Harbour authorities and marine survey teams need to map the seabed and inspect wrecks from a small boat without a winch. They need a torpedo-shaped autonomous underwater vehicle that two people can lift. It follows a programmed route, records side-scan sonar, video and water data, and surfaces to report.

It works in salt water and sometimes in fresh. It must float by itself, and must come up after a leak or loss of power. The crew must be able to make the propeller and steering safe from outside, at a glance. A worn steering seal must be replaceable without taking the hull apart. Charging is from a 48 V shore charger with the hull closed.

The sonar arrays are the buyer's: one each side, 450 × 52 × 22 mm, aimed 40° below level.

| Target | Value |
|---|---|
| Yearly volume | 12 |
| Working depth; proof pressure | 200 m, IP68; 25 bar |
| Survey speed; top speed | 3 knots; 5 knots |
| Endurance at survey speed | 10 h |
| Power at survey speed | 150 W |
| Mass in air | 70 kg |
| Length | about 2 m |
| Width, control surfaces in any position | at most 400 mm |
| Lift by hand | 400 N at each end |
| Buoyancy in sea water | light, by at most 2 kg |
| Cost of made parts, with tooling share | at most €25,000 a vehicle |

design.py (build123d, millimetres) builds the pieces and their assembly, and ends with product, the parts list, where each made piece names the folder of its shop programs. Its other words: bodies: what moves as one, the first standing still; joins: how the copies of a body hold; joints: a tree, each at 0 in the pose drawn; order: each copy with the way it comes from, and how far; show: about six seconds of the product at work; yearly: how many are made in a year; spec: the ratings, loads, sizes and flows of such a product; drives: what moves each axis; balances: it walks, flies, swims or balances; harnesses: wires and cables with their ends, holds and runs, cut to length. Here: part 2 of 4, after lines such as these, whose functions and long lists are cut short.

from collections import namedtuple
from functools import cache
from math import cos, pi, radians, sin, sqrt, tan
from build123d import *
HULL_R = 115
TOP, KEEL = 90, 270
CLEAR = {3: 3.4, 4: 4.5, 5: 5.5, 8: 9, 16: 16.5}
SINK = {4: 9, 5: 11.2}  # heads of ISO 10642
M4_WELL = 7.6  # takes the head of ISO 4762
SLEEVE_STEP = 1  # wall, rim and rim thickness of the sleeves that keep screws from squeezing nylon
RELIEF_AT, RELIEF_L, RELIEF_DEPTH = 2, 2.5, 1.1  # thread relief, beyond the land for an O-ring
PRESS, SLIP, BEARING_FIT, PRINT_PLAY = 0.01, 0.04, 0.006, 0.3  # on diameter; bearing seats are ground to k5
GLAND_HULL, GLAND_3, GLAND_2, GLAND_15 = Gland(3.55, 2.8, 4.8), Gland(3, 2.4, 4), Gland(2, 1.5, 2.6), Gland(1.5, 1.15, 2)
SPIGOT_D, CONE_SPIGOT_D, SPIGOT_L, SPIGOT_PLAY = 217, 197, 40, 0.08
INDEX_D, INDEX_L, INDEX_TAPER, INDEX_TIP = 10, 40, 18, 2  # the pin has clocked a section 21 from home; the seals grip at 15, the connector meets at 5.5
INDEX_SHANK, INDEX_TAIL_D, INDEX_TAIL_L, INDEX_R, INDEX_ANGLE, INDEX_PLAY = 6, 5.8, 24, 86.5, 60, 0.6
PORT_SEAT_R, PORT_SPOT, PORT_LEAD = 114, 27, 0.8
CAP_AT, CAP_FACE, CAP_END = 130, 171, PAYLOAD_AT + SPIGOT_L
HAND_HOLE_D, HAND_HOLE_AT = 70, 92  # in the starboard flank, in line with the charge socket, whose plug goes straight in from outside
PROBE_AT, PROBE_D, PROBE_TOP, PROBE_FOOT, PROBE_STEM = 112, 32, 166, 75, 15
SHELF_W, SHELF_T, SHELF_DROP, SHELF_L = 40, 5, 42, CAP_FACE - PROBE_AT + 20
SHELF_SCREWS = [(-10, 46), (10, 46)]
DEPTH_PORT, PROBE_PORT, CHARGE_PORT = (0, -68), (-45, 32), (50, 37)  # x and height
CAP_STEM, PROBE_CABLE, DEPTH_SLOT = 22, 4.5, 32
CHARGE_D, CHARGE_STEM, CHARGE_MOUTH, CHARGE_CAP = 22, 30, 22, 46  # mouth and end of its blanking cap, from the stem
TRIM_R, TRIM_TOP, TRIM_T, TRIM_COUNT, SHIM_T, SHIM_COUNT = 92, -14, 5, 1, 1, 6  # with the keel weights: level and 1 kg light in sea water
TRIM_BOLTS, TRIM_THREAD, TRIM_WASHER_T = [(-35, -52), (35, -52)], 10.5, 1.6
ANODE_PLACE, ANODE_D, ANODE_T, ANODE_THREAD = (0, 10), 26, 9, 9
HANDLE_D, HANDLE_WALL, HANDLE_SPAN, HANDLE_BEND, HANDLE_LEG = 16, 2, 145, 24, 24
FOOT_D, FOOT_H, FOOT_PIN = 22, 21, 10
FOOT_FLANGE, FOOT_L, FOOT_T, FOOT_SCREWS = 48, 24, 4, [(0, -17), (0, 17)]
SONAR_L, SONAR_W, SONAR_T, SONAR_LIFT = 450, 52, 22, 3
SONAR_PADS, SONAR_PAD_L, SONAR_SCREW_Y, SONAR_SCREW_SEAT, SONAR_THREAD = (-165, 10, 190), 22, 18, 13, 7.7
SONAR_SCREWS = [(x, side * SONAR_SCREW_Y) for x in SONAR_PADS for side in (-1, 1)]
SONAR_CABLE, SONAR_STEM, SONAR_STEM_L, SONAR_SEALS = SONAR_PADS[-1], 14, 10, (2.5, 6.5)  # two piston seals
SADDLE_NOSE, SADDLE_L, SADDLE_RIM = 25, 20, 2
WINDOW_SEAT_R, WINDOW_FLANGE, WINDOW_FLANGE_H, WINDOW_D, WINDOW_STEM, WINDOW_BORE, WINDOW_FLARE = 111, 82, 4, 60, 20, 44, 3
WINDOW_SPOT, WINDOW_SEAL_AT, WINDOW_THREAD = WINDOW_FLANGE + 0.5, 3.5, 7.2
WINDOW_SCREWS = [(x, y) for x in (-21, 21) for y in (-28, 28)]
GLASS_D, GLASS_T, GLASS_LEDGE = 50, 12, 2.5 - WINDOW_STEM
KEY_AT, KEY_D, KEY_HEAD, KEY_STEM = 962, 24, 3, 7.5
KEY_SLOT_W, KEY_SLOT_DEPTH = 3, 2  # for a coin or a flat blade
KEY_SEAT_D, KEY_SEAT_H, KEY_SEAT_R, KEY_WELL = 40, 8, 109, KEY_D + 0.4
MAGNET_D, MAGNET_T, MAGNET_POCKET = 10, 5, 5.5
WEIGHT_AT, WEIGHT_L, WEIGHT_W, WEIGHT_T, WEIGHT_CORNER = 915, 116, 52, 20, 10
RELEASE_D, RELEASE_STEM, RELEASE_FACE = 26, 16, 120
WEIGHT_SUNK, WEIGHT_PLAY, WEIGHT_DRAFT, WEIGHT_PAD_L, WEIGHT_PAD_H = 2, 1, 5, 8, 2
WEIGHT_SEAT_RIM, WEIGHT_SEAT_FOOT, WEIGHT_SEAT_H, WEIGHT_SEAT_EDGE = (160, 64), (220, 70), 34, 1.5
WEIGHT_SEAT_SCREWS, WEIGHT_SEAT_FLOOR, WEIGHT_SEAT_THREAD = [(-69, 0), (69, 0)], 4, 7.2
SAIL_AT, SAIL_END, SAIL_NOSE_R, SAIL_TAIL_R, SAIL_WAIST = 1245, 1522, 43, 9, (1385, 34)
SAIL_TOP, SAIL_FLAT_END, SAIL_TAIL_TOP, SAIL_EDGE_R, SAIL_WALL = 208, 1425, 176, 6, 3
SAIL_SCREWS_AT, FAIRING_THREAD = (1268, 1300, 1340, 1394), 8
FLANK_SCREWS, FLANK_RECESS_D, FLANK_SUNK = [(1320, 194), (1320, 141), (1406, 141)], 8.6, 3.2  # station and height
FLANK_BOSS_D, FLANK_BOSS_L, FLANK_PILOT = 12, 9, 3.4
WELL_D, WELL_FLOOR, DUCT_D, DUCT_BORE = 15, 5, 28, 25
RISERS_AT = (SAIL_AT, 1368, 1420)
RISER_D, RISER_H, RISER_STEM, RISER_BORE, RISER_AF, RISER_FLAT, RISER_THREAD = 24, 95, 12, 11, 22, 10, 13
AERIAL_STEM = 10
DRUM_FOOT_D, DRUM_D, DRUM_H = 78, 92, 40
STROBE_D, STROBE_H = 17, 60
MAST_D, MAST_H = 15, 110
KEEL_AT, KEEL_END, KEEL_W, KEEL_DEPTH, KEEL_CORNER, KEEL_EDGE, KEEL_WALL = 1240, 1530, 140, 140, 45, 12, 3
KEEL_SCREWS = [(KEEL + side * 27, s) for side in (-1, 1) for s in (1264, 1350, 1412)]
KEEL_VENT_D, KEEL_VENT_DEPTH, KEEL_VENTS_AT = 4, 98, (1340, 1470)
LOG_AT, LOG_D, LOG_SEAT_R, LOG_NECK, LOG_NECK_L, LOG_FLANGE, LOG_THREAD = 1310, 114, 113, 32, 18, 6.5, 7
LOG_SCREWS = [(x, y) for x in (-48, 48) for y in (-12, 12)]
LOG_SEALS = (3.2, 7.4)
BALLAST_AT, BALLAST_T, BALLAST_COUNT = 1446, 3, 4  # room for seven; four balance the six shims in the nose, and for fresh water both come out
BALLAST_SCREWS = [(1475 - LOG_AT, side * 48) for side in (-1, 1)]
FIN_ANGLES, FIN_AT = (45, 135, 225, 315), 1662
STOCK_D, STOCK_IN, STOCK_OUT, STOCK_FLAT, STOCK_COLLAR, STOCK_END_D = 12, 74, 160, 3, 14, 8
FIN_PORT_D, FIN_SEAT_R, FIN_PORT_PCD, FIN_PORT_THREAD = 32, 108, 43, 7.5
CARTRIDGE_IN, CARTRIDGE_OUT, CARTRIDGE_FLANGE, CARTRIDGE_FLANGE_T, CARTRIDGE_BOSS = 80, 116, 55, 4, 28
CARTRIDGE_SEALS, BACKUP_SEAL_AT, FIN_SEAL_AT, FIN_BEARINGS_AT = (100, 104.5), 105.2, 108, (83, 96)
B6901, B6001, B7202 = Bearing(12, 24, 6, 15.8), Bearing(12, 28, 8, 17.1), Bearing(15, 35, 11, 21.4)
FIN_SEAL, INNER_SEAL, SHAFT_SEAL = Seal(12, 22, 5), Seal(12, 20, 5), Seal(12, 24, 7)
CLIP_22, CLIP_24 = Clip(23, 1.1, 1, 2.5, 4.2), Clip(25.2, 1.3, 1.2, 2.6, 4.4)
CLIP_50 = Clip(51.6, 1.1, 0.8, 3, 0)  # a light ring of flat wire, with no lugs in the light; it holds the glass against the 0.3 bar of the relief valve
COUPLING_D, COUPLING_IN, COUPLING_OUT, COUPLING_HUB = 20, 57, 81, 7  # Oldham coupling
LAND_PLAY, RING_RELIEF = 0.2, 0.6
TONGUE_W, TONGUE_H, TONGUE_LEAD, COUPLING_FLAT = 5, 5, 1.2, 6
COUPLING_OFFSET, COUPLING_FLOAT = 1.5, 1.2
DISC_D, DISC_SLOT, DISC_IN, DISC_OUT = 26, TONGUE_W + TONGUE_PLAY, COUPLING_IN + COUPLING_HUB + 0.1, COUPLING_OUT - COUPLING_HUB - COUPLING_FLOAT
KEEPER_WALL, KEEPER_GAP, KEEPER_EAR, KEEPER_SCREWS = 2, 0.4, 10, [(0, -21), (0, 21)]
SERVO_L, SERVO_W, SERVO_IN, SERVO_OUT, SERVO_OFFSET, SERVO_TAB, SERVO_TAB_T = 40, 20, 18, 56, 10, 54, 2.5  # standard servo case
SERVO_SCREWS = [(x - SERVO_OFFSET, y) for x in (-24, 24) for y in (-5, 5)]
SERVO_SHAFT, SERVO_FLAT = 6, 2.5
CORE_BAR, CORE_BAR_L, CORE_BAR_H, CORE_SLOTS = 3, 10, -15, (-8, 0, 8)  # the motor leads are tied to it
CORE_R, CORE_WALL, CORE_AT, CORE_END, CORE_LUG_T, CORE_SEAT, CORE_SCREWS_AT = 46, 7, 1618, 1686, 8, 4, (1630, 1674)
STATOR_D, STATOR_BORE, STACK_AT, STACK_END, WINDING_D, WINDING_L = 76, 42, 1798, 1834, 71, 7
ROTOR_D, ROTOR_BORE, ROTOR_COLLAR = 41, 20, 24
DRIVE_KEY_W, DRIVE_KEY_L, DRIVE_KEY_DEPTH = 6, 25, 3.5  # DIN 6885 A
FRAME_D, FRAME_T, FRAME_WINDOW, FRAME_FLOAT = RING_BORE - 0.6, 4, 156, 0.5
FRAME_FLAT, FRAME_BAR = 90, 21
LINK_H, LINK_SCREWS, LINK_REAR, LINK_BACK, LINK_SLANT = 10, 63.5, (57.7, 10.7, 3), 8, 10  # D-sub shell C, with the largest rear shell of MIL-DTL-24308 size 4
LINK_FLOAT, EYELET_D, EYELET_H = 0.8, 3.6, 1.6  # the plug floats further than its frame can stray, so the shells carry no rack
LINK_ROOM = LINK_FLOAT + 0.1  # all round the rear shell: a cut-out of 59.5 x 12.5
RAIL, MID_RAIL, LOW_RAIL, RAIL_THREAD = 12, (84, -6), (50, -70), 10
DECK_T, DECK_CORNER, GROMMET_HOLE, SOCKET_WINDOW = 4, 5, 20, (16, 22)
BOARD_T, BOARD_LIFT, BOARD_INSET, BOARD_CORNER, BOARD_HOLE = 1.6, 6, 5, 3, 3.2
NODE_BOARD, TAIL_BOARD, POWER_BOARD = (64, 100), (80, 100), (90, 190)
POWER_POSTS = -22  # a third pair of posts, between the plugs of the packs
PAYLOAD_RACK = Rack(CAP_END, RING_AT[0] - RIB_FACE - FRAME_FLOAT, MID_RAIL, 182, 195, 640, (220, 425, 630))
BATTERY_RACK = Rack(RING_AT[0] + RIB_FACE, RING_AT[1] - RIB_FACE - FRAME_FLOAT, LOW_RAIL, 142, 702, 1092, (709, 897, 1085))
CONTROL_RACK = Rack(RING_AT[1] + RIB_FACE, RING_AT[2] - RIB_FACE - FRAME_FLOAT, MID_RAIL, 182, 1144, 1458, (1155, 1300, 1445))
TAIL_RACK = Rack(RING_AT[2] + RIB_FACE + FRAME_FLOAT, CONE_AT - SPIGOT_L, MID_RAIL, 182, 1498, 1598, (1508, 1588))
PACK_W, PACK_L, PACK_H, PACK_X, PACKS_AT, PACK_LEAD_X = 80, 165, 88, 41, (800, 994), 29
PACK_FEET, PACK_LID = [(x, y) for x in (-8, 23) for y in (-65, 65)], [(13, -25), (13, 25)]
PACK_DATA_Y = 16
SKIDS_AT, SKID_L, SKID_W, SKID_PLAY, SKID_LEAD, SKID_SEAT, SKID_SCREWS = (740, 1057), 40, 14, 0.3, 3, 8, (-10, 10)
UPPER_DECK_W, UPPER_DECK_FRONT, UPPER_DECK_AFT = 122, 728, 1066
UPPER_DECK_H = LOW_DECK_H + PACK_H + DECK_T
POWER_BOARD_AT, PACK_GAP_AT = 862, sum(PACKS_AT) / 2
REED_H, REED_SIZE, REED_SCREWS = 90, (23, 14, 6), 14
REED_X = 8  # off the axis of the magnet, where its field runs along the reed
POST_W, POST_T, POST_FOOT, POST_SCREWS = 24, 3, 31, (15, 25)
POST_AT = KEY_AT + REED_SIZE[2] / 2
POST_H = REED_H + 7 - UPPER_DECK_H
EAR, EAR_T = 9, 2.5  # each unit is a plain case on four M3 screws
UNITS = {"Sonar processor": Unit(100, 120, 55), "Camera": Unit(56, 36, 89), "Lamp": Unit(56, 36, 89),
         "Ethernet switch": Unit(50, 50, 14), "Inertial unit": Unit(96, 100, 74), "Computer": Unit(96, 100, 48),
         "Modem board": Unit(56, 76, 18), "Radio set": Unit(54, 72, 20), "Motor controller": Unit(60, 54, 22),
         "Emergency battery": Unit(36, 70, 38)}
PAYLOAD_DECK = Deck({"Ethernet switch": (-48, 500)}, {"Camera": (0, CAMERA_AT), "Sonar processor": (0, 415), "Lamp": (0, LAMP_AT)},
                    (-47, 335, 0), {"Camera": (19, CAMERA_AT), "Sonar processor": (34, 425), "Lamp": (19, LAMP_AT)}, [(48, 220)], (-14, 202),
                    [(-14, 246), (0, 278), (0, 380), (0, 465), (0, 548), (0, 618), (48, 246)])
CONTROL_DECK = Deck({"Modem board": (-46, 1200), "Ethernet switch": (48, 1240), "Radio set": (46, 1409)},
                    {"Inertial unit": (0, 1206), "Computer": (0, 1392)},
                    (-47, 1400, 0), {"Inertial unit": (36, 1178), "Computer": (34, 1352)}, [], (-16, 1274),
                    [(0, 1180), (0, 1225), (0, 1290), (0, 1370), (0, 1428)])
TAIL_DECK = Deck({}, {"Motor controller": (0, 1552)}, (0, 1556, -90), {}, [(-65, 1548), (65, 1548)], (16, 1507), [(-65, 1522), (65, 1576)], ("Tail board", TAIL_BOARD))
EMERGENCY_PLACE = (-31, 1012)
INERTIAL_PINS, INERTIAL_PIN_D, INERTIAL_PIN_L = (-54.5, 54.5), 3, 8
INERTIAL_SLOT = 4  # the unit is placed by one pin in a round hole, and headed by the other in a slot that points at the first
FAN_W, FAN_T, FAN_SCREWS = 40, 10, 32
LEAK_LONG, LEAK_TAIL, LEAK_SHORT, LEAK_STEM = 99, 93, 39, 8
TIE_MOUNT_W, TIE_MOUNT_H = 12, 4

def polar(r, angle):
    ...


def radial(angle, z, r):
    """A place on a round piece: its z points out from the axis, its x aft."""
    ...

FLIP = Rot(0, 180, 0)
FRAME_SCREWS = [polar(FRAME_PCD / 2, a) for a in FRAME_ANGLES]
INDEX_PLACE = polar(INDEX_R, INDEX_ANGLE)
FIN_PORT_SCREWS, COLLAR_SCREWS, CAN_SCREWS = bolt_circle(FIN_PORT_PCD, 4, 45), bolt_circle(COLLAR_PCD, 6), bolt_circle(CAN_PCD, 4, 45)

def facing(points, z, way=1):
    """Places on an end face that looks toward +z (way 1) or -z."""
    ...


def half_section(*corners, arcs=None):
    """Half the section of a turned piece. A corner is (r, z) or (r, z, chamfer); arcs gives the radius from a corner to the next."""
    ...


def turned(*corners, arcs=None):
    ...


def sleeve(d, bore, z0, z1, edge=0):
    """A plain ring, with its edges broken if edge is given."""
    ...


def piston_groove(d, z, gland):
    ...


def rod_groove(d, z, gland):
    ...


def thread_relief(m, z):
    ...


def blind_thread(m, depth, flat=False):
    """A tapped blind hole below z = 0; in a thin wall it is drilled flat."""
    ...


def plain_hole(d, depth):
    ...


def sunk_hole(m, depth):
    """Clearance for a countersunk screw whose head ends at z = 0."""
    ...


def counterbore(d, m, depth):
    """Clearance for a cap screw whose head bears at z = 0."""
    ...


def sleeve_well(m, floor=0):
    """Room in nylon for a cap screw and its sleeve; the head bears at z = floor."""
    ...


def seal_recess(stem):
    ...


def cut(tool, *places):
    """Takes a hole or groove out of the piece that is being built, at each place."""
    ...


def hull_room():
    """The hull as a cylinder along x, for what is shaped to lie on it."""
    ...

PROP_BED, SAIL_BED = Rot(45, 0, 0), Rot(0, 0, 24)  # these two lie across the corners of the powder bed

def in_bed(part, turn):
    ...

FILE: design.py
def make_fin_cartridge():
    """Its origin is under the flange."""
    z = lambda r: r - FIN_SEAT_R
    body, seat, land = (FIN_PORT_D - SLIP) / 2, B6901.d / 2, (STOCK_D + LAND_PLAY) / 2
    shoulder, clip = z(FIN_BEARINGS_AT[1] + B6901.width), z(FIN_SEAL_AT + FIN_SEAL.width)
    with BuildPart() as cartridge:
        revolve(half_section((body, z(CARTRIDGE_IN), 1), (body, 0), (CARTRIDGE_FLANGE / 2, 0, 0.5), (CARTRIDGE_FLANGE / 2, CARTRIDGE_FLANGE_T, 0.5),
                             (CARTRIDGE_BOSS / 2, CARTRIDGE_FLANGE_T), (CARTRIDGE_BOSS / 2, z(CARTRIDGE_OUT), 0.5), (FIN_SEAL.d / 2, z(CARTRIDGE_OUT), 0.5),
                             (FIN_SEAL.d / 2, z(FIN_SEAL_AT)), (land, z(FIN_SEAL_AT)), (land, shoulder + RING_RELIEF), (seat - 1.5, shoulder + RING_RELIEF), (seat - 1.5, shoulder),
                             (seat, shoulder), (seat, z(CARTRIDGE_IN), 0.5)), Axis.Z)
        for r in CARTRIDGE_SEALS:
            cut(piston_groove(FIN_PORT_D, z(r), GLAND_15))
        cut(rod_groove(STOCK_D, z(BACKUP_SEAL_AT), GLAND_15))
        for ring, start in ((CLIP_24, z(FIN_BEARINGS_AT[0]) - CLIP_24.width), (CLIP_22, clip)):
            cut(sleeve(ring.groove, 0, start, start + ring.width))
        with Locations(*facing(FIN_PORT_SCREWS, CARTRIDGE_FLANGE_T)):
            CounterSinkHole(CLEAR[4] / 2, SINK[4] / 2, CARTRIDGE_FLANGE_T, 90)
    return cartridge.part


def make_bearing_spacer():
    """Stands between the outer rings in a cartridge."""
    return sleeve(B6901.d - 0.1, B6901.d - 3, 0, FIN_BEARINGS_AT[1] - FIN_BEARINGS_AT[0] - B6901.width, 0.2)


def disc_blank():
    return sleeve(DISC_D, 0, 0, DISC_OUT - DISC_IN, 0.3)


def make_coupling_disc():
    """Wider than the hubs, so that its keeper holds it while the hub of the stock is drawn."""
    with BuildPart() as disc:
        add(disc_blank())
        with Locations(Pos(), Pos(0, 0, DISC_OUT - DISC_IN - TONGUE_H) * Rot(0, 0, 90)):
            Box(DISC_D + 2, DISC_SLOT, TONGUE_H, align=(Align.CENTER, Align.CENTER, Align.MIN), mode=Mode.SUBTRACT)
    return disc.part


def make_disc_keeper():
    """A cage that straddles a servo and keeps the coupling disc on its hub."""
    room, lip, under = DISC_D / 2 + COUPLING_OFFSET, COUPLING_D / 2 + COUPLING_OFFSET, DISC_OUT + KEEPER_GAP - CORE_R
    with BuildPart() as keeper:
        with BuildSketch():
            SlotCenterPoint((0, 0), KEEPER_SCREWS[1], KEEPER_EAR)
            Circle(room, mode=Mode.SUBTRACT)
        extrude(amount=SERVO_TAB_T)
        revolve(half_section((room, 0), (room + KEEPER_WALL, 0), (room + KEEPER_WALL, under + KEEPER_WALL, 0.5), (lip, under + KEEPER_WALL, 0.8), (lip, under), (room, under)), Axis.Z)
        Box(2 * DISC_D, SERVO_W + 2 * PRINT_PLAY, 2 * (COUPLING_IN - CORE_R), mode=Mode.SUBTRACT)
        cut(plain_hole(CLEAR[3], SERVO_TAB_T), *facing(KEEPER_SCREWS, SERVO_TAB_T))
    return keeper.part


def make_servo_core():
    """Holds the four servos, whose absolute encoders limit the travel."""
    length = CORE_END - CORE_AT
    with BuildPart() as core:
        with BuildSketch():
            RectangleRounded(2 * CORE_R, 2 * CORE_R, 12, rotation=45)
            Rectangle(2 * MID_RAIL[0] + RAIL, CORE_LUG_T, align=(Align.CENTER, Align.MIN))
            RectangleRounded(2 * (CORE_R - CORE_WALL), 2 * (CORE_R - CORE_WALL), 5, rotation=45, mode=Mode.SUBTRACT)
        extrude(amount=length)
        with Locations((0, CORE_BAR_H, length)):
            Box(2 * CORE_R - CORE_WALL, CORE_BAR, CORE_BAR_L, align=(Align.CENTER, Align.MAX, Align.MAX))
        with Locations(*[(x, CORE_BAR_H, length - CORE_BAR_L / 2) for x in CORE_SLOTS]):
            Box(2, 3 * CORE_BAR, 4, mode=Mode.SUBTRACT)
        for angle in FIN_ANGLES:
            face = Plane(radial(angle, FIN_AT - CORE_AT, CORE_R))
            with BuildSketch(face):
                with Locations((-SERVO_OFFSET, 0)):
                    Rectangle(SERVO_L + 0.8, SERVO_W + 0.6)
                with Locations(*SERVO_SCREWS, *KEEPER_SCREWS):
                    Circle(1.15)
            extrude(amount=-CORE_WALL, mode=Mode.SUBTRACT)
        cut(sleeve_well(4), *[Pos(side * MID_RAIL[0], CORE_SEAT, s - CORE_AT) * Rot(-90, 0, 0) for side in (-1, 1) for s in CORE_SCREWS_AT])
    return core.part


# ================================================================ Sail, keel and hull fittings; x points aft, z out from the hull axis

def sail_flank(inset, side):
    """One side of the sail in plan, from its round nose to its round tail."""
    run_out = 14
    x, y = polar(SAIL_TAIL_R - inset, 90 - run_out)
    return Edge.make_spline([(0, side * (SAIL_NOSE_R - inset)), (SAIL_WAIST[0] - SAIL_AT, side * (SAIL_WAIST[1] - inset)), (SAIL_END - SAIL_TAIL_R - SAIL_AT + x, side * y)],
                            [(1, 0), polar(1, -side * run_out)])


def flank_seat(s, h, side):
    flank = sail_flank(0, side)
    skin = flank.find_intersection_points(Axis((s - SAIL_AT, 0, 0), (0, side, 0)))[0]
    along = flank.tangent_at(skin)
    return Plane(skin + (0, 0, h), x_dir=along, z_dir=along.rotate(Axis.Z, 90 * side)).offset(-FLANK_SUNK).location


FLANK_SEATS = [flank_seat(s, h, side) for s, h in FLANK_SCREWS for side in (-1, 1)]


def sail_body(inset):
    nose, tail, tail_x = SAIL_NOSE_R - inset, SAIL_TAIL_R - inset, SAIL_END - SAIL_TAIL_R - SAIL_AT
    heel = sail_flank(inset, 1) @ 1
    with BuildPart() as body:
        with BuildSketch(Plane.XY.offset(HULL_R - 20)):
            with BuildLine():
                add([sail_flank(inset, side) for side in (-1, 1)])
                ThreePointArc((0, nose), (-nose, 0), (0, -nose))
                ThreePointArc((heel.X, heel.Y), (tail_x + tail, 0), (heel.X, -heel.Y))
            make_face()
        extrude(amount=SAIL_TOP, dir=(0, 0, 1))
        with BuildSketch(Plane.XZ):
            with BuildLine():
                back = TangentArc((SAIL_FLAT_END - SAIL_AT, SAIL_TOP - inset), (SAIL_END + 2 - SAIL_AT, SAIL_TAIL_TOP - 1.4 * inset), tangent=(1, 0))
                Polyline(back @ 1, (SAIL_END + 2 - SAIL_AT, 0), (-60, 0), (-60, SAIL_TOP - inset), back @ 0)
            make_face()
        extrude(amount=60, both=True, mode=Mode.INTERSECT)
        crown = body.faces().filter_by(lambda face: face.normal_at().Z > 0.5)
        fillet([e for e in crown.edges() if e.geom_type != GeomType.LINE], SAIL_EDGE_R - inset)
    return body.part


def screw_well():
    return sleeve_well(5, WELL_FLOOR)


SAIL_WELLS, SAIL_DUCTS = ([Pos(s - SAIL_AT, 0, HULL_R) for s in stations] for stations in (SAIL_SCREWS_AT, RISERS_AT))


def make_sail():
    """A foam-filled fairing round the three risers; the screws in its flanks pin the foam."""
    height = SAIL_TOP - HULL_R
    with BuildPart() as sail:
        add(sail_body(0))
        cut(sail_body(SAIL_WALL))
        for d, places in ((WELL_D, SAIL_WELLS), (DUCT_D, SAIL_DUCTS)):
            with Locations(*places):
                add(sleeve(d, 0, -2, height - 1))
        with Locations(*FLANK_SEATS):
            add(sleeve(FLANK_BOSS_D, 0, -FLANK_BOSS_L, FLANK_SUNK - 1))
        cut(sleeve(FLANK_RECESS_D, 0, 0, FLANK_SUNK + 1), *FLANK_SEATS)
        cut(plain_hole(FLANK_PILOT, FLANK_BOSS_L), *FLANK_SEATS)
        cut(hull_room())
        cut(screw_well(), *SAIL_WELLS)
        cut(sleeve(DUCT_BORE, 0, -2, height + 1), *SAIL_DUCTS)
    return in_bed(sail.part, SAIL_BED)


def make_sail_foam():
    """Poured into the upturned sail and trimmed; it floats the aerials clear of the water."""
    with BuildPart() as foam:
        add(sail_body(SAIL_WALL))
        cut(hull_room(), Pos(0, 0, 1))
        for d, places in ((WELL_D, SAIL_WELLS), (DUCT_D, SAIL_DUCTS)):
            cut(sleeve(d, 0, -2, SAIL_TOP - HULL_R), *places)
        cut(sleeve(FLANK_BOSS_D, 0, -FLANK_BOSS_L, FLANK_SUNK), *FLANK_SEATS)
        cut(make_tapping_screw(*FLANK_SCREW), *FLANK_SEATS)
    return foam.part


def keel_body(inset):
    with BuildPart() as body:
        with BuildSketch(Plane.XY.offset(KEEL_DEPTH - inset)):
            with Locations(((KEEL_AT + KEEL_END) / 2 - LOG_AT, 0)):
                RectangleRounded(KEEL_END - KEEL_AT - 2 * inset, KEEL_W - 2 * inset, KEEL_CORNER - inset)
        extrude(amount=-60)
        fillet(body.edges().group_by(Axis.Z)[-1], KEEL_EDGE - inset)
    return body.part


def make_keel_fairing():
    """A flooded fairing round the Doppler log and the keel weights."""
    wells = [radial(KEEL, LOG_AT, 0).inverse() * radial(a, s, HULL_R) for a, s in KEEL_SCREWS]
    with BuildPart() as keel:
        add(keel_body(0))
        cut(keel_body(KEEL_WALL))
        for well in wells:
            add((well * sleeve(WELL_D, 0, -2, 60)) & keel_body(KEEL_WALL / 2))
        cut(plain_hole(CLEAR[5] + 2 * SLEEVE_STEP + PRINT_PLAY, KEEL_WALL + 1), *facing(BALLAST_SCREWS, KEEL_DEPTH))
        cut(hull_room())
        cut(screw_well(), *wells)
        with BuildSketch(Plane.XY.offset(KEEL_DEPTH)):
            Circle(LOG_D / 2 + 0.5)
        extrude(amount=-KEEL_WALL - 1, mode=Mode.SUBTRACT)
        with Locations(*[(s - LOG_AT, 0, KEEL_VENT_DEPTH) for s in KEEL_VENTS_AT]):
            Cylinder(KEEL_VENT_D / 2, KEEL_W + 2, rotation=(90, 0, 0), mode=Mode.SUBTRACT)
    return keel.part


def make_keel_weight():
    """Lies on the flat floor of the fairing, behind the Doppler log."""
    inset = KEEL_EDGE + 0.5
    with BuildPart() as weight:
        with BuildSketch() as outline:
            with Locations((BALLAST_AT - LOG_AT, 0)):
                Rectangle(KEEL_END - inset - BALLAST_AT, KEEL_W - 2 * inset, align=(Align.MIN, Align.CENTER))
            fillet(outline.vertices().group_by(Axis.X)[-1], KEEL_CORNER - inset)
            fillet(outline.vertices().group_by(Axis.X)[0], 2)
            with Locations(*BALLAST_SCREWS):
                Circle(CLEAR[5] / 2, mode=Mode.SUBTRACT)
        extrude(amount=BALLAST_T)
    return weight.part


def make_weight_seat():
    """The drop weight lies behind its rim, in a pocket that widens outward. A pad behind each end of the weight keeps it from being prised off the magnet."""
    rim, pads = RELEASE_FACE + WEIGHT_T + WEIGHT_SUNK, RELEASE_FACE - PRINT_PLAY
    floor = pads - WEIGHT_PAD_H
    with BuildPart() as seat:
        for z, size in ((rim - WEIGHT_SEAT_H, WEIGHT_SEAT_FOOT), (rim, WEIGHT_SEAT_RIM)):
            with BuildSketch(Plane.XY.offset(z)):
                SlotOverall(*size)
        loft()
        fillet(seat.edges().group_by(Axis.Z)[-1], WEIGHT_SEAT_EDGE)
        cut(hull_room())
        with BuildSketch(Plane.XY.offset(pads)):
            RectangleRounded(WEIGHT_L + 2 * WEIGHT_PLAY, WEIGHT_W + 2 * WEIGHT_PLAY, WEIGHT_CORNER + WEIGHT_PLAY)
        extrude(amount=rim + 1 - pads, taper=-WEIGHT_DRAFT, mode=Mode.SUBTRACT)
        with BuildSketch(Plane.XY.offset(floor)):
            Rectangle(WEIGHT_L - 2 * WEIGHT_PAD_L, WEIGHT_W)
        extrude(amount=WEIGHT_PAD_H, mode=Mode.SUBTRACT)
        cut(plain_hole(RELEASE_D + 2, WEIGHT_T), Pos(0, 0, floor))
        cut(sleeve_well(4), *facing(WEIGHT_SEAT_SCREWS, HULL_R + WEIGHT_SEAT_FLOOR))
    return seat.part


def make_sonar_saddle():
    """Fairs one end of an array, which seats on its own pads; x = 0 is the end of the array."""
    floor, wide = PORT_SEAT_R + SONAR_LIFT, SONAR_W + 2 * SADDLE_RIM
    with BuildPart() as saddle:
        for x, width, top in ((0.3, wide, floor + SONAR_T), (SADDLE_NOSE / 2, wide - 6, floor + SONAR_T - 6), (SADDLE_NOSE, wide - 26, floor + 3)):
            with BuildSketch(Plane.YZ.offset(x)):
                with Locations((0, top)):
                    RectangleRounded(width, 45, 8, align=(Align.CENTER, Align.MAX))
        loft()
        with Locations((0.3, 0, floor - PRINT_PLAY)):
            Box(SADDLE_L, wide - 2, 10, align=(Align.MAX, Align.CENTER, Align.MAX))
        cut(hull_room())
    return saddle.part


def screw_sleeve(m):
    """Carries the clamp load of a screw past the nylon, which its rim holds down.
    It is as long as the thread is wide; its origin is under the head of the screw."""
    bore, barrel, rim = (CLEAR[m] / 2 + k * SLEEVE_STEP for k in range(3))
    return turned((bore, -m), (barrel, -m), (barrel, -SLEEVE_STEP), (rim, -SLEEVE_STEP), (rim, 0), (bore, 0))


def make_m3_sleeve():
    return screw_sleeve(3)


def make_m4_sleeve():
    return screw_sleeve(4)


def make_m5_sleeve():
    return screw_sleeve(5)


def make_keel_sleeve():
    """Stands between a keel bolt, whose wide head needs no rim under it, and the keel weights."""
    return sleeve(CLEAR[5] + 2 * SLEEVE_STEP, CLEAR[5], -KEEL_WALL, 0)


def make_riser():
    """A dry duct from the hull to one of the aerials."""
    mouth = seal_recess(12) / 2
    with BuildPart() as riser:
        revolve(half_section((8, -RISER_STEM, 1), (8, 0), (RISER_D / 2, 0, 0.3), (RISER_D / 2, RISER_H, 0.3), (mouth, RISER_H), (mouth, RISER_H - GLAND_2.depth),
                             (RISER_BORE / 2, RISER_H - GLAND_2.depth), (RISER_BORE / 2, -RISER_STEM)), Axis.Z)
        cut(thread_relief(16, -RELIEF_AT))
        cut(plain_hole(12, RISER_THREAD), Pos(0, 0, RISER_H))
        with Locations(*[(0, side * (RISER_AF / 2 + 1), RISER_H - RISER_FLAT / 2) for side in (-1, 1)]):
            Box(RISER_D, 2, RISER_FLAT, mode=Mode.SUBTRACT)
    return riser.part


def make_handle():
    top = HANDLE_LEG + HANDLE_BEND
    with BuildPart() as handle:
        with BuildLine(Plane.XZ):
            FilletPolyline((0, 0), (0, top), (HANDLE_SPAN, top), (HANDLE_SPAN, 0), radius=HANDLE_BEND)
        with BuildSketch():
            Circle(HANDLE_D / 2)
            Circle(HANDLE_D / 2 - HANDLE_WALL, mode=Mode.SUBTRACT)
        sweep()
    return handle.part


def make_handle_foot():
    pin = HANDLE_D / 2 - HANDLE_WALL - 0.15
    with BuildPart() as foot:
        revolve(half_section((0, 0), (FOOT_FLANGE / 2, 0), (FOOT_FLANGE / 2, FOOT_T, 1), (FOOT_D / 2, FOOT_T), (HANDLE_D / 2 + 1, 13), (HANDLE_D / 2 + 1, FOOT_H),
                             (pin, FOOT_H), (pin, FOOT_H + FOOT_PIN, 1), (0, FOOT_H + FOOT_PIN)), Axis.Z)
        Box(FOOT_L, 2 * FOOT_FLANGE, 4 * FOOT_H, mode=Mode.INTERSECT)
        cut(plain_hole(CLEAR[5], FOOT_T), *facing(FOOT_SCREWS, FOOT_T))
    return foot.part


def make_window_port():
    """Holds its glass at its inner end, close under the lens; the sea presses both onto their seats. Its origin is under the flange."""
    body, seat, clip = (WINDOW_D - SPIGOT_PLAY) / 2, GLASS_D / 2 + 0.05, GLASS_LEDGE + GLASS_T
    with BuildPart() as port:
        revolve(half_section((body, -WINDOW_STEM, 1), (body, 0), (WINDOW_FLANGE / 2, 0, 0.3), (WINDOW_FLANGE / 2, WINDOW_FLANGE_H, 0.5),
                             (seat, WINDOW_FLANGE_H, WINDOW_FLARE), (seat, GLASS_LEDGE), (WINDOW_BORE / 2, GLASS_LEDGE), (WINDOW_BORE / 2, -WINDOW_STEM, 0.5)), Axis.Z)
        cut(piston_groove(WINDOW_D, -WINDOW_SEAL_AT, GLAND_2))
        cut(rod_groove(GLASS_D, GLASS_LEDGE + GLASS_T / 2, GLAND_2))
        cut(sleeve(CLIP_50.groove, 0, clip, clip + CLIP_50.width))
        cut(sunk_hole(4, WINDOW_FLANGE_H), *facing(WINDOW_SCREWS, WINDOW_FLANGE_H))
    return port.part


def make_key_seat():
    """Bonded in a deep socket of the hull, whose wall takes any side load; its sloping rim lifts a sling over the key."""
    mouth, floor, top = seal_recess(16) / 2, KEY_SEAT_H - GLAND_2.depth, KEY_SEAT_H + KEY_HEAD
    return turned((8, 0), (KEY_SEAT_D / 2, 0, 0.5), (KEY_SEAT_D / 2, HULL_R - KEY_SEAT_R), (KEY_WELL / 2 + 0.8, top), (KEY_WELL / 2, top),
                  (KEY_WELL / 2, KEY_SEAT_H), (mouth, KEY_SEAT_H), (mouth, floor), (8, floor))


def make_magnetic_key():
    """Screwed down on an O-ring, flush in its seat; its magnet is potted in epoxy. Without it no drive has power."""
    with BuildPart() as key:
        revolve(half_section((0, -KEY_STEM), (8, -KEY_STEM, 1), (8, 0), (KEY_D / 2, 0), (KEY_D / 2, KEY_HEAD, 0.5), (0, KEY_HEAD)), Axis.Z)
        with Locations((0, 0, KEY_HEAD)):
            Box(2 * KEY_D, KEY_SLOT_W, 2 * KEY_SLOT_DEPTH, mode=Mode.SUBTRACT)
        cut(thread_relief(16, 0))
        cut(plain_hole(MAGNET_D + 0.2, MAGNET_POCKET), Pos(0, 0, -KEY_STEM) * FLIP)
    return key.part

def angle_strip(leg_x, leg_z, width, t, r):
    """A strip bent at an inner radius r: its outer faces are z = 0 and x = 0."""
    with BuildPart() as strip:
        with BuildSketch(Plane.XZ) as section:
            Polygon((0, 0), (leg_x, 0), (leg_x, t), (t, t), (t, leg_z), (0, leg_z), align=None)
            fillet(section.vertices().sort_by_distance((t, t, 0))[0], r)
            fillet(section.vertices().sort_by_distance((0, 0, 0))[0], r + t)
        extrude(amount=width / 2, both=True)
    return strip.part


Bracket = namedtuple("Bracket", "leg_x leg_z width t r holes_x holes_z")  # a hole: distance from the heel, y, diameter; one of 3 is tapped
PROBE_BRACKET = Bracket(SHELF_L, SHELF_DROP, SHELF_W, SHELF_T, 1.5 * SHELF_T, [(CAP_FACE - PROBE_AT, 0, CLEAR[16])], [(PROBE_FOOT - h, x, CLEAR[5]) for x, h in SHELF_SCREWS])
REED_BRACKET = Bracket(POST_FOOT, POST_H, POST_W, POST_T, POST_T, [(x, 0, CLEAR[3]) for x in POST_SCREWS],
                       [(REED_H - UPPER_DECK_H, side * REED_SCREWS / 2, 3) for side in (-1, 1)])


def bracket(sizes):
    with BuildPart() as part:
        add(angle_strip(*sizes[:5]))
        for x, y, d in sizes.holes_x:
            cut(plain_hole(d, sizes.t + 1), Pos(x, y, sizes.t))
        for z, y, d in sizes.holes_z:
            cut(plain_hole(d, sizes.t + 1), Pos(sizes.t, y, z) * Rot(0, 90, 0))
    return part.part


def make_probe_bracket():
    return bracket(PROBE_BRACKET)


def make_reed_bracket():
    return bracket(REED_BRACKET)


def trim_plate(thickness):
    """A segment of a disc, low in the recess of the front cap."""
    with BuildPart() as weight:
        with BuildSketch() as outline:
            Circle(TRIM_R)
            with Locations((0, TRIM_TOP)):
                Rectangle(2 * TRIM_R, TRIM_R, align=(Align.CENTER, Align.MAX), mode=Mode.INTERSECT)
            fillet(outline.vertices().group_by(Axis.Y)[-1], 5)
            SlotCenterPoint((0, -TRIM_R), DEPTH_PORT, DEPTH_SLOT, mode=Mode.SUBTRACT)
            with Locations(*TRIM_BOLTS):
                Circle(CLEAR[8] / 2, mode=Mode.SUBTRACT)
        extrude(amount=thickness)
    return weight.part


def make_trim_weight():
    return trim_plate(TRIM_T)


def make_trim_shim():
    return trim_plate(SHIM_T)


def make_drop_weight():
    with BuildPart() as weight:
        with BuildSketch():
            RectangleRounded(WEIGHT_L, WEIGHT_W, WEIGHT_CORNER)
        extrude(amount=WEIGHT_T)
    return weight.part


# ================================================================ Racks

RAIL_PLACES = [(side * x, h) for x, h in (MID_RAIL, LOW_RAIL) for side in (-1, 1)]
LINK_PLACES = [(side * LINK_SCREWS / 2, LINK_H) for side in (-1, 1)]


def d_outline(length, height, corner, room=0):
    """The shell of a D-sub, wide side up, with room added all round."""
    x, y = length / 2 - corner, height / 2 - corner
    narrow = x - 2 * y * tan(radians(LINK_SLANT))
    with BuildSketch() as outline:
        Polygon((x, y), (-x, y), (-narrow, -y), (narrow, -y), align=None)
        offset(amount=corner + room)
    return outline.sketch


def make_rack_frame():
    """Ends each rack, centres it in a joint ring and carries half a section connector; a hand passes its windows. z = 0 is its outer face."""
    with BuildPart() as frame:
        with BuildSketch(mode=Mode.PRIVATE) as windows:
            Circle(FRAME_WINDOW / 2)
            with Locations((0, LINK_H)):
                Rectangle(FRAME_D, FRAME_BAR, mode=Mode.SUBTRACT)
            fillet(windows.vertices().filter_by(lambda v: v.Y > 1), 4)
        with BuildSketch():
            Circle(FRAME_D / 2)
            add(windows.sketch, mode=Mode.SUBTRACT)
            with Locations((0, -FRAME_FLAT)):  # clears the ports of the windows
                Rectangle(FRAME_D, FRAME_BAR, align=(Align.CENTER, Align.MAX), mode=Mode.SUBTRACT)
            with Locations((0, LINK_H)):
                add(d_outline(*LINK_REAR, LINK_ROOM), mode=Mode.SUBTRACT)
        extrude(amount=FRAME_T)
        with Locations(*FRAME_SCREWS):
            Hole(CLEAR[4] / 2)
        for side, pin in ((1, INDEX_TAIL_D), (-1, INDEX_D)):  # at the aft end of a rack it is turned over
            with Locations((side * INDEX_PLACE[0], INDEX_PLACE[1])):
                Hole((pin + INDEX_PLAY) / 2)
        with Locations(*LINK_PLACES):
            Hole(1.5)
        cut(sunk_hole(4, FRAME_T + 1), *facing(RAIL_PLACES, 0, -1))
    return frame.part


def rail_length(rack):
    return rack.aft - rack.front - 2 * FRAME_T


def rail_holes(rack):
    more = {TAIL_RACK: CORE_SCREWS_AT, BATTERY_RACK: [s + z for s in SKIDS_AT for z in SKID_SCREWS]}.get(rack, ())
    return [radial(TOP, s - rack.front - FRAME_T, RAIL / 2) for s in (*rack.screws, *more)]


def rail(rack):
    with BuildPart() as bar:
        with BuildSketch():
            Rectangle(RAIL, RAIL)
        extrude(amount=rail_length(rack))
        cut(blind_thread(4, RAIL_THREAD), FLIP, Pos(0, 0, rail_length(rack)))
        cut(plain_hole(4, RAIL + 1), *rail_holes(rack))
    return bar.part


def make_payload_rail():
    return rail(PAYLOAD_RACK)


def make_battery_rail():
    return rail(BATTERY_RACK)


def make_control_rail():
    return rail(CONTROL_RACK)


def make_tail_rail():
    return rail(TAIL_RACK)


SKID_TOP = LOW_RAIL[1] - RAIL / 2
SKID_SEATS = [Pos(LOW_RAIL[0], SKID_TOP - SKID_SEAT, z) * Rot(90, 0, 0) for z in SKID_SCREWS]


def make_battery_skid():
    """Four of them carry the battery rack on the wall of its tube, or on the bench, so that it never hangs on a frame.
    Their milled soles lie in the bore of the seal lands; the aft pair rides over the belt as the tube goes on."""
    with BuildPart() as skid:
        add(sleeve(SPIGOT_D - SKID_PLAY, 0, -SKID_L / 2, SKID_L / 2, SKID_LEAD))
        with Locations((LOW_RAIL[0], SKID_TOP)):
            Box(SKID_W, HULL_R, SKID_L, align=(Align.CENTER, Align.MAX, Align.CENTER), mode=Mode.INTERSECT)
        cut(counterbore(M4_WELL, 4, SKID_SEAT), *SKID_SEATS)
    return skid.part


def unit_holes(unit):
    return [(i * (unit.w / 2 - 6), j * (unit.l + EAR) / 2) for i in (-1, 1) for j in (-1, 1)]


def board_holes(size):
    x, end = (side / 2 - BOARD_INSET for side in size)
    return [(i * x, y) for i in (-1, 1) for y in [-end, end] + [POWER_POSTS] * (size == POWER_BOARD)]


def spread(points, x, s, turn=0):
    """A hole pattern laid on a deck at x and station s: each hole's x and station."""
    return [(x + p.X, s - p.Y) for p in (Vector(*point).rotate(Axis.Z, turn) for point in points)]


PACK_PLACES = [(side * PACK_X, s, 90 - 90 * side) for s in PACKS_AT for side in (-1, 1)]
STANDOFF_D = 4.2


def rail_screws(rack):
    return [(side * rack.rail[0], s) for side in (-1, 1) for s in rack.screws]


def plate(width, front, aft, holes, windows=()):
    """A deck, with its origin under the middle of its front edge; holes: (diameter, [x and station, ...]). Holes of 3 and 6 are tapped."""
    with BuildPart() as deck:
        with BuildSketch():
            RectangleRounded(width, aft - front, DECK_CORNER, align=(Align.CENTER, Align.MAX))
            for d, places in holes:
                for x, s in places:
                    with Locations((x, front - s)):
                        Circle(d / 2, mode=Mode.SUBTRACT)
            for x, s in windows:
                with Locations((x, front - s)):
                    RectangleRounded(*SOCKET_WINDOW, 3, mode=Mode.SUBTRACT)
        extrude(amount=DECK_T)
    return deck.part


def equipment_deck(rack, deck, *more):
    holes = [(CLEAR[4], rail_screws(rack)), (STANDOFF_D, spread(board_holes(deck.board[1]), *deck.node)), (GROMMET_HOLE, deck.grommets), (6, [deck.probe]), *more]
    holes += [(3, spread(unit_holes(UNITS[name]), *place)) for name, place in {**deck.above, **deck.below}.items()]
    return plate(rack.deck_w, rack.deck_front, rack.deck_aft, holes, deck.windows.values())


INERTIAL_PIN_PLACES = spread([(0, y) for y in INERTIAL_PINS], *CONTROL_DECK.below["Inertial unit"])


def make_payload_deck():
    return equipment_deck(PAYLOAD_RACK, PAYLOAD_DECK)


def make_control_deck():
    return equipment_deck(CONTROL_RACK, CONTROL_DECK, (INERTIAL_PIN_D - 2 * PRESS, INERTIAL_PIN_PLACES))


def make_tail_deck():
    return equipment_deck(TAIL_RACK, TAIL_DECK)


def make_battery_deck():
    rack = BATTERY_RACK
    return plate(rack.deck_w, rack.deck_front, rack.deck_aft,
                 [(CLEAR[4], rail_screws(rack)), (6, [(0, PACK_GAP_AT)]), *[(CLEAR[4], spread(PACK_FEET, *place)) for place in PACK_PLACES]])


def make_upper_deck():
    return plate(UPPER_DECK_W, UPPER_DECK_FRONT, UPPER_DECK_AFT,
                 [(STANDOFF_D, spread(board_holes(POWER_BOARD), 0, POWER_BOARD_AT)), (3, spread(unit_holes(UNITS["Emergency battery"]), *EMERGENCY_PLACE)),
                  (3, [(REED_X, POST_AT + x) for x in POST_SCREWS]), *[(CLEAR[4], spread(PACK_LID, *place)) for place in PACK_PLACES]])


def bare_board(size):
    with BuildPart() as board:
        with BuildSketch():
            RectangleRounded(*size, BOARD_CORNER)
            with Locations(*board_holes(size)):
                Circle(BOARD_HOLE / 2, mode=Mode.SUBTRACT)
        extrude(amount=BOARD_T)
    return board.part


def make_node_board():
    return bare_board(NODE_BOARD)


def make_tail_board():
    return bare_board(TAIL_BOARD)


def make_power_board():
    return bare_board(POWER_BOARD)


# ================================================================ Standard parts

UP = (Align.CENTER, Align.CENTER, Align.MIN)
DOWN = (Align.CENTER, Align.CENTER, Align.MAX)
CAP_HEAD = {3: (5.5, 2.5), 4: (7, 3), 5: (8.5, 4)}  # diameter, key
BUTTON_HEAD = {3: (5.7, 2), 5: (9.5, 3)}
SUNK_KEY = {4: 2.5, 5: 3}
SERVO_SCREW, FLANK_SCREW = (2.9, 13, 5.5, 2.4), (4.2, 13, 8, 3.5)  # thread, length, head across and high


def hexagon(af, z):
    with BuildSketch(Plane.XY.offset(z)) as outline:
        RegularPolygon(af / 2, 6, major_radius=False)
    return outline.sketch


def make_screw(standard):
    """A socket screw by its name, such as ISO4762 M4x10."""
    kind, size = standard.split(" M")
    m, length = (int(n) for n in size.split("x"))
    r = m / 2
    if kind == "ISO4762":
        (d, key), top = CAP_HEAD[m], m
        head = [(r, 0), (d / 2, 0), (d / 2, top, 0.1 * m)]
    elif kind == "ISO7380":
        (d, key), top = BUTTON_HEAD[m], 0.55 * m
        head = [(r, 0), (d / 2, 0), (d / 2, 0.15 * top), (0.42 * d, 0.55 * top), (0.24 * d, top)]
    elif kind == "ISO10642":
        key, top = SUNK_KEY[m], 0
        head = [(r, r - SINK[m] / 2), (SINK[m] / 2, 0)]
    else:
        key, top = m / 2, 0
        head = [(r, 0)]
    with BuildPart() as screw:
        revolve(half_section((0, -length), (r, -length, 0.1 * m), *head, (0, top)), Axis.Z)
        extrude(hexagon(key, top), amount=-0.4 * m, mode=Mode.SUBTRACT)
    return screw.part


def make_tapping_screw(d, length, head, top):
    with BuildPart() as screw:
        revolve(half_section((0, -length), (0.1 * d, -length), (d / 2, 0.8 * d - length), (d / 2, 0), (head / 2, 0), (head / 2, 0.58 * top), (0.33 * head, top), (0, top)), Axis.Z)
        with Locations(Pos(0, 0, top), Pos(0, 0, top) * Rot(0, 0, 90)):
            Box(d, 0.2 * d, 0.45 * d, align=DOWN, mode=Mode.SUBTRACT)
    return screw.part


def make_hex_nut(m, af, height):
    with BuildPart() as nut:
        extrude(hexagon(af, 0), amount=height)
        Hole(m / 2)
    return nut.part


def make_lock_nut(m, af, height, top):
    with BuildPart() as nut:
        extrude(hexagon(af, 0), amount=height)
        revolve(half_section((0, height), (0.47 * af, height), (0.4 * af, top), (0, top)), Axis.Z)
        Hole(m / 2)
    return nut.part


def make_dome_nut():
    with BuildPart() as nut:
        extrude(hexagon(13, 0), amount=6.4)
        revolve(half_section((0, 6.4), (6.15, 6.4), (6.15, 9.85), (0, 16), arcs={2: -6.15}), Axis.Z)
        Cylinder(4, 13, align=UP, mode=Mode.SUBTRACT)
    return nut.part


def make_slotted_nut(m, d, height):
    with BuildPart() as nut:
        add(sleeve(d, m, 0, height))
        with PolarLocations(d / 2, 4):
            Box(4, 4, height, align=UP, mode=Mode.SUBTRACT)
    return nut.part


def make_dowel(d, length):
    return sleeve(d, 0, 0, length, 0.1 * d)


def make_o_ring(bore, cord):
    with BuildPart() as ring:
        Torus((bore + cord) / 2, cord / 2)
    return ring.part


def make_hull_o_ring(spigot):
    """As fitted: stretched by 2 to 3 % onto the floor of its groove."""
    return make_o_ring(spigot - 2 * GLAND_HULL.depth, 3.5)


def make_inner_ring(bearing):
    return turned((bearing.bore / 2, 0, 0.3), (bearing.race / 2, 0), (bearing.race / 2, bearing.width), (bearing.bore / 2, bearing.width, 0.3))


def make_outer_ring(bearing):
    return turned((bearing.race / 2 + 0.05, 0), (bearing.d / 2, 0, 0.3), (bearing.d / 2, bearing.width, 0.3), (bearing.race / 2 + 0.05, bearing.width))


def make_lip_seal(seal):
    """Its lip faces +z, toward the sea."""
    r, rim, w = seal.bore / 2, seal.d / 2, seal.width
    return turned((r + 0.4, 0), (rim, 0, 0.4), (rim, w), (rim - 1.4, w), (rim - 1.4, 2), (r + 1.4, 2), (r + 1.4, w - 0.8), (r + 0.3, w - 0.8), (r - 0.2, w - 1.6))


def make_circlip(clip):
    with BuildPart() as ring:
        with BuildSketch():
            Circle(clip.groove / 2)
            with Locations((0.3 * clip.back, 0)):  # the band narrows from its back to the gap
                Circle(clip.groove / 2 - 0.7 * clip.back, mode=Mode.SUBTRACT)
            with Locations((clip.groove / 2, 0)):
                Rectangle(clip.groove / 2, clip.groove / 3, mode=Mode.SUBTRACT)
            with Locations(*[polar((clip.groove - clip.lug) / 2 - 0.2, side * 32) for side in (-1, 1)]):
                Circle(clip.lug / 2 - 0.2)
                Circle(1, mode=Mode.SUBTRACT)
        extrude(amount=clip.t)
    return ring.part


def make_flat_wire_ring(clip):
    with BuildPart() as ring:
        add(sleeve(clip.groove, clip.groove - 2 * clip.back, 0, clip.t))
        Box(clip.groove, clip.back, clip.t, align=(Align.MIN, Align.CENTER, Align.MIN), mode=Mode.SUBTRACT)
    return ring.part


def make_drive_key():
    with BuildPart() as key:
        with BuildSketch():
            SlotOverall(DRIVE_KEY_L, DRIVE_KEY_W)
        extrude(amount=DRIVE_KEY_W)
    return key.part


def make_grommet():
    r = GROMMET_HOLE / 2
    return turned((r - 2, -1.5, 0.5), (r + 1.5, -1.5), (r + 1.5, 0), (r, 0), (r, DECK_T), (r + 1.5, DECK_T), (r + 1.5, DECK_T + 1.5), (r - 2, DECK_T + 1.5, 0.5))


def make_tie_mount():
    with BuildPart() as mount:
        Box(TIE_MOUNT_W, TIE_MOUNT_W, 1, align=UP)
        Box(5, TIE_MOUNT_W - 2, TIE_MOUNT_H, align=UP)
        with Locations((0, 0, 1)):
            Box(5, 5, 1.8, align=UP, mode=Mode.SUBTRACT)
    return mount.part


def make_anode():
    with BuildPart() as anode:
        revolve(half_section((0, 0), (ANODE_D / 2, 0), (ANODE_D / 2, ANODE_T, 4), (0, ANODE_T)), Axis.Z)
        cut(sunk_hole(5, ANODE_T + 1), Pos(0, 0, ANODE_T))
    return anode.part


# ================================================================ Bought units

def make_stator():
    stack = STACK_END - STACK_AT
    with BuildPart() as stator:
        add(sleeve(STATOR_D, STATOR_BORE, 0, stack, 0.4))
        add(sleeve(WINDING_D, STATOR_BORE + 3, -WINDING_L, stack + WINDING_L, 2))
    return stator.part


def make_rotor():
    with BuildPart() as rotor:
        add(sleeve(ROTOR_D, ROTOR_BORE, 0, STACK_END - STACK_AT, 0.5))
        Box(DRIVE_KEY_W + SLIP, ROTOR_BORE / 2 + 2.8, STACK_END - STACK_AT, align=(Align.CENTER, Align.MIN, Align.MIN), mode=Mode.SUBTRACT)
    return rotor.part


def make_servo_case():
    """Its origin is on the output axis, under the tabs."""
    with BuildPart() as case:
        with BuildSketch(Plane.XY.offset(SERVO_IN - CORE_R)):
            with Locations((-SERVO_OFFSET, 0)):
                RectangleRounded(SERVO_L, SERVO_W, 2)
        extrude(amount=SERVO_OUT - SERVO_IN)
        with BuildSketch():
            with Locations((-SERVO_OFFSET, 0)):
                RectangleRounded(SERVO_TAB, SERVO_W - 1, 2)
            with Locations(*SERVO_SCREWS):
                Circle(1.7, mode=Mode.SUBTRACT)
        extrude(amount=SERVO_TAB_T)
        cut(plain_hole(10.1, 8), Pos(0, 0, SERVO_OUT - CORE_R))
    return case.part


def make_servo_output():
    r, top = (SERVO_SHAFT - SLIP / 2) / 2, COUPLING_HUB
    with BuildPart() as output:
        revolve(half_section((0, -8.95), (5, -8.95), (5, 0), (r, 0), (r, top, 0.4), (0, top)), Axis.Z)
        with Locations((-SERVO_FLAT - 1, 0, 1)):
            Box(2, SERVO_SHAFT, top, align=UP, mode=Mode.SUBTRACT)
    return output.part


def make_coupling_hub(bore, turn):
    with BuildPart() as hub:
        Box(COUPLING_D - 2, TONGUE_W, COUPLING_HUB + TONGUE_H, rotation=(0, 0, turn), align=UP)
        chamfer(hub.edges().group_by(Axis.Z)[-1], TONGUE_LEAD)
        add(sleeve(COUPLING_D, 0, 0, COUPLING_HUB, 0.4))
        Hole(bore / 2)
        cut(plain_hole(4, COUPLING_D / 2), radial(180, COUPLING_HUB / 2, COUPLING_D / 2))
    return hub.part


def make_sonar_array():
    with BuildPart() as array:
        with Locations((0, 0, SONAR_LIFT)):
            Box(SONAR_L, SONAR_W, SONAR_T, align=UP)
        fillet(array.edges().filter_by(Axis.X).group_by(Axis.Z)[-1], 7)
        with Locations(*[(x, 0, SONAR_LIFT) for x in SONAR_PADS]):
            Box(SONAR_PAD_L, SONAR_W - 4, 2 * SONAR_LIFT, align=DOWN)
        cut(hull_room(), Pos(0, 0, -PORT_SEAT_R))
        with Locations((SONAR_CABLE, 0)):
            add(sleeve(SONAR_STEM - 2 * SLIP, 0, -SONAR_STEM_L, SONAR_LIFT + 1, 0.8))
        for z in SONAR_SEALS:
            cut(piston_groove(SONAR_STEM, -z, GLAND_15), Pos(SONAR_CABLE, 0))
        cut(counterbore(M4_WELL, 4, SONAR_T), *facing(SONAR_SCREWS, SONAR_SCREW_SEAT))
    return array.part


def stemmed(m, stem, *head, arcs=None):
    """A unit that screws into a port: its thread below z = 0, its head above."""
    return turned(*head, (0, head[-1][1]), (0, -stem), (m / 2, -stem, 0.6), (m / 2, 0), arcs=arcs)


def make_modem_transducer():
    return stemmed(12, AERIAL_STEM, (DRUM_FOOT_D / 2, 0, 1), (DRUM_FOOT_D / 2, 5), (DRUM_FOOT_D / 2 + 2, 5), (DRUM_D / 2, DRUM_H - 4, 2), (DRUM_D / 4, DRUM_H))


def make_strobe():
    return stemmed(12, AERIAL_STEM, (RISER_AF / 2, 0), (RISER_AF / 2, 6), (STROBE_D / 2, 10), (STROBE_D / 2, STROBE_H, 2))


def make_antenna_mast():
    return stemmed(12, AERIAL_STEM, (RISER_D / 2 + 2, 0), (RISER_D / 2 + 2, 4), (MAST_D / 2, 24), (MAST_D / 2, MAST_H, 2))


def make_water_probe():
    """Conductivity and temperature cells in a guard cage."""
    height = PROBE_TOP - PROBE_FOOT
    with BuildPart() as probe:
        add(stemmed(16, PROBE_STEM, (PROBE_D / 2, 0), (PROBE_D / 2, height, 2)))
        with Locations(Pos(0, 0, height - 18) * Rot(0, 0, -20), Pos(0, 0, height - 18) * Rot(0, 0, 70)):
            Box(PROBE_D + 2, 13, 26, mode=Mode.SUBTRACT)
        with Locations((0, 0, height - 31)):
            Cylinder(3, 18, align=UP)
    return probe.part


def bulkhead_fitting(m, af, d, height, bore=0):
    with BuildPart() as fitting:
        add(stemmed(m, CAP_STEM, (d / 2, 0), (d / 2, height, 1.5)))
        extrude(hexagon(af, 0), amount=7)
        if bore:
            Hole(bore / 2)
    return fitting.part


def make_charge_socket():
    """A right-angle bulkhead socket under its blanking cap; it is turned to face the hand hole before its nut is drawn tight."""
    elbow, r = CAP_FACE - HAND_HOLE_AT, CHARGE_D / 2
    with BuildPart() as fitting:
        add(stemmed(16, CHARGE_STEM, (r, 0), (r, elbow + r, 1.5)))
        extrude(hexagon(24, 0), amount=7)
        with Locations(radial(0, elbow, 0)):
            add(turned((0, 0), (8, 0), (8, CHARGE_MOUTH), (r, CHARGE_MOUTH), (r, CHARGE_CAP, 1.5), (0, CHARGE_CAP)))
    return fitting.part


def make_vent_plug():
    with BuildPart() as plug:
        add(stemmed(10, 20, (9, 0), (9, 2.5, 0.5)))
        extrude(hexagon(5, 2.5), amount=-4, mode=Mode.SUBTRACT)
    return plug.part


def make_oil_plug():
    with BuildPart() as plug:
        add(stemmed(5, 6.5, (4.5, 0), (4.5, 3.5, 0.5)))
        extrude(hexagon(3, 3.5), amount=-2.5, mode=Mode.SUBTRACT)
    return plug.part


def make_release_magnet():
    """It holds without power; a pulse in its coil cancels the field and lets the weight go."""
    return stemmed(16, RELEASE_STEM, (RELEASE_D / 2, 0), (RELEASE_D / 2, RELEASE_FACE - PORT_SEAT_R, 0.5))


def make_doppler_log():
    height, neck = KEEL_DEPTH - LOG_SEAT_R, (LOG_NECK - 2 * SLIP) / 2
    with BuildPart() as log:
        revolve(half_section((0, -LOG_NECK_L), (neck, -LOG_NECK_L, 1), (neck, 0), (LOG_D / 2, 0), (LOG_D / 2, height, 2), (0, height)), Axis.Z)
        for z in LOG_SEALS:
            cut(piston_groove(LOG_NECK, -z, GLAND_2))
        cut(counterbore(M4_WELL, 4, 8), *facing(LOG_SCREWS, LOG_FLANGE))
        cut(sleeve(30, 0, 0, 20), *[Rot(0, 0, a) * Pos(27, 0, height - 7) * Rot(0, 22, 0) for a in FIN_ANGLES])  # four beams
    return log.part


def make_battery_pack():
    with BuildPart() as pack:
        with BuildSketch():
            RectangleRounded(PACK_W, PACK_L, 5)
        extrude(amount=PACK_H)
        with Locations((PACK_LEAD_X, 0, PACK_H)):
            Cylinder(6, 3, align=UP)
        with Locations((PACK_LEAD_X, PACK_DATA_Y, PACK_H)):
            Cylinder(3, 3, align=UP)
        cut(plain_hole(4, 9), *facing(PACK_FEET, 0, -1), *facing(PACK_LID, PACK_H))
    return pack.part


SOCKET_H = 5
SOCKETS = {  # where each socket stands on its unit, and the way its plug comes out
    "Ethernet switch": {"io": ((0, 0, 14), (0, 0, 1))},
    "Modem board": {"io": ((0, 12, 18), (0, 0, 1)), "transducer": ((14, 31, 18), (0, 0, 1))},
    "Radio set": {"io": ((4, 20, 20), (0, 0, 1)), "strobe": ((4, -28, 20), (0, 0, 1)), "antenna": ((-16, -28, 20), (0, 0, 1))},
    "Sonar processor": {"port": ((25, -60, 32), (0, -1, 0)), "starboard": ((-25, -60, 32), (0, -1, 0))},
    "Computer": {"fan": ((36, 20, 48), (0, 0, 1))},
    "Motor controller": {"data": ((-30, 4, 15), (-1, 0, 0)), "supply": ((30, 4, 15), (1, 0, 0)), "phases": ((8, -27, 13), (0, -1, 0)), "halls": ((-9, -27, 13), (0, -1, 0))},
    "Emergency battery": {"lead": ((0, 35, 28), (0, 1, 0))},
}
FAN_PLACES = [(i * FAN_SCREWS / 2, j * FAN_SCREWS / 2) for i in (-1, 1) for j in (-1, 1)]


def make_unit(name):
    """A cased unit with an ear at each end. One that hangs under a deck has its main socket in its base, in a window of the deck."""
    unit = UNITS[name]
    barrel = 40 if name in ("Camera", "Lamp") else 0
    with BuildPart() as case:
        with BuildSketch():
            RectangleRounded(unit.w, unit.l + 2 * EAR, 3)
            with Locations(*unit_holes(unit)):
                Circle(CLEAR[3] / 2, mode=Mode.SUBTRACT)
        extrude(amount=EAR_T)
        with BuildSketch():
            RectangleRounded(unit.w, unit.l, 4)
        extrude(amount=unit.h - barrel)
        chamfer(case.edges().group_by(Axis.Z)[-1], 1)
        if barrel:
            revolve(half_section((0, unit.h - barrel), (13, unit.h - barrel), (13, unit.h - 14), (16, unit.h - 10), (16, unit.h), (13, unit.h), (11, unit.h - 3), (0, unit.h - 3)), Axis.Z)
        for place, out in SOCKETS.get(name, {}).values():
            with Locations(Plane(place, x_dir=(1, 0, 0) if out[1] else (0, 1, 0), z_dir=out)):
                Box(28 if name == "Ethernet switch" else 14, 9, SOCKET_H, align=UP)
        for deck in (PAYLOAD_DECK, CONTROL_DECK):
            if name in deck.windows:
                with Locations((deck.below[name][0] - deck.windows[name][0], deck.below[name][1] - deck.windows[name][1])):
                    Box(10, 16, SOCKET_H, align=DOWN)
        if name == "Inertial unit":
            fit = INERTIAL_PIN_D + SLIP / 2
            with BuildSketch():
                with Locations((0, INERTIAL_PINS[0])):
                    Circle(fit / 2)
                with Locations((0, INERTIAL_PINS[1])):
                    SlotOverall(INERTIAL_SLOT, fit, rotation=90)
            extrude(amount=EAR_T, mode=Mode.SUBTRACT)
        if name == "Computer":
            cut(plain_hole(3, 8), *facing(FAN_PLACES, unit.h))
        if name in ("Computer", "Sonar processor"):  # cooling ribs
            with Locations(*[(x, 0, unit.h) for x in range(-10, 11, 5)]):
                Box(2.5, unit.l, 5, align=DOWN, mode=Mode.SUBTRACT)
    return case.part


def make_fan():
    with BuildPart() as fan:
        with BuildSketch():
            RectangleRounded(FAN_W, FAN_W, 3)
            Circle(FAN_W / 2 - 1.5, mode=Mode.SUBTRACT)
            Circle(9)
            with PolarLocations(13.5, 7):
                Rectangle(11, 4)
            with Locations(*FAN_PLACES):
                Circle(CLEAR[3] / 2, mode=Mode.SUBTRACT)
        extrude(amount=FAN_T)
    return fan.part


def make_leak_probe(length):
    """A stalk whose sponge tip hangs in the bilge."""
    return stemmed(6, LEAK_STEM, (5, 0), (5, 4), (2.5, 4), (2.5, length - 8), (4, length - 8), (4, length, 1))


def make_reed_switch():
    with BuildPart() as switch:
        Box(*REED_SIZE, align=UP)
        with GridLocations(REED_SCREWS, 0, 2, 1):
            Hole(1.65)
    return switch.part


def make_section_connector(plug):
    """Mixed D-sub; its flange lies on z = 0, its solder cups are behind. The nose of the socket leads the floating plug."""
    with BuildPart() as connector:
        with BuildSketch():
            RectangleRounded(72 if plug else 69.4, 12.5, 1.5)
            with GridLocations(LINK_SCREWS, 0, 2, 1):
                Circle(EYELET_D / 2 + LINK_FLOAT if plug else 1.55, mode=Mode.SUBTRACT)
        extrude(amount=1)
        with BuildSketch():
            add(d_outline(*LINK_REAR))
        extrude(amount=-LINK_BACK)
        with BuildSketch():
            if plug:
                add(d_outline(56.2, 9, 2.9))
                add(d_outline(55.4, 8.2, 2.5), mode=Mode.SUBTRACT)
            else:
                add(d_outline(55.1, 7.9, 2.5))
        extrude(amount=7)
        if not plug:
            chamfer(connector.edges().group_by(Axis.Z)[-1], 1)
    return connector.part
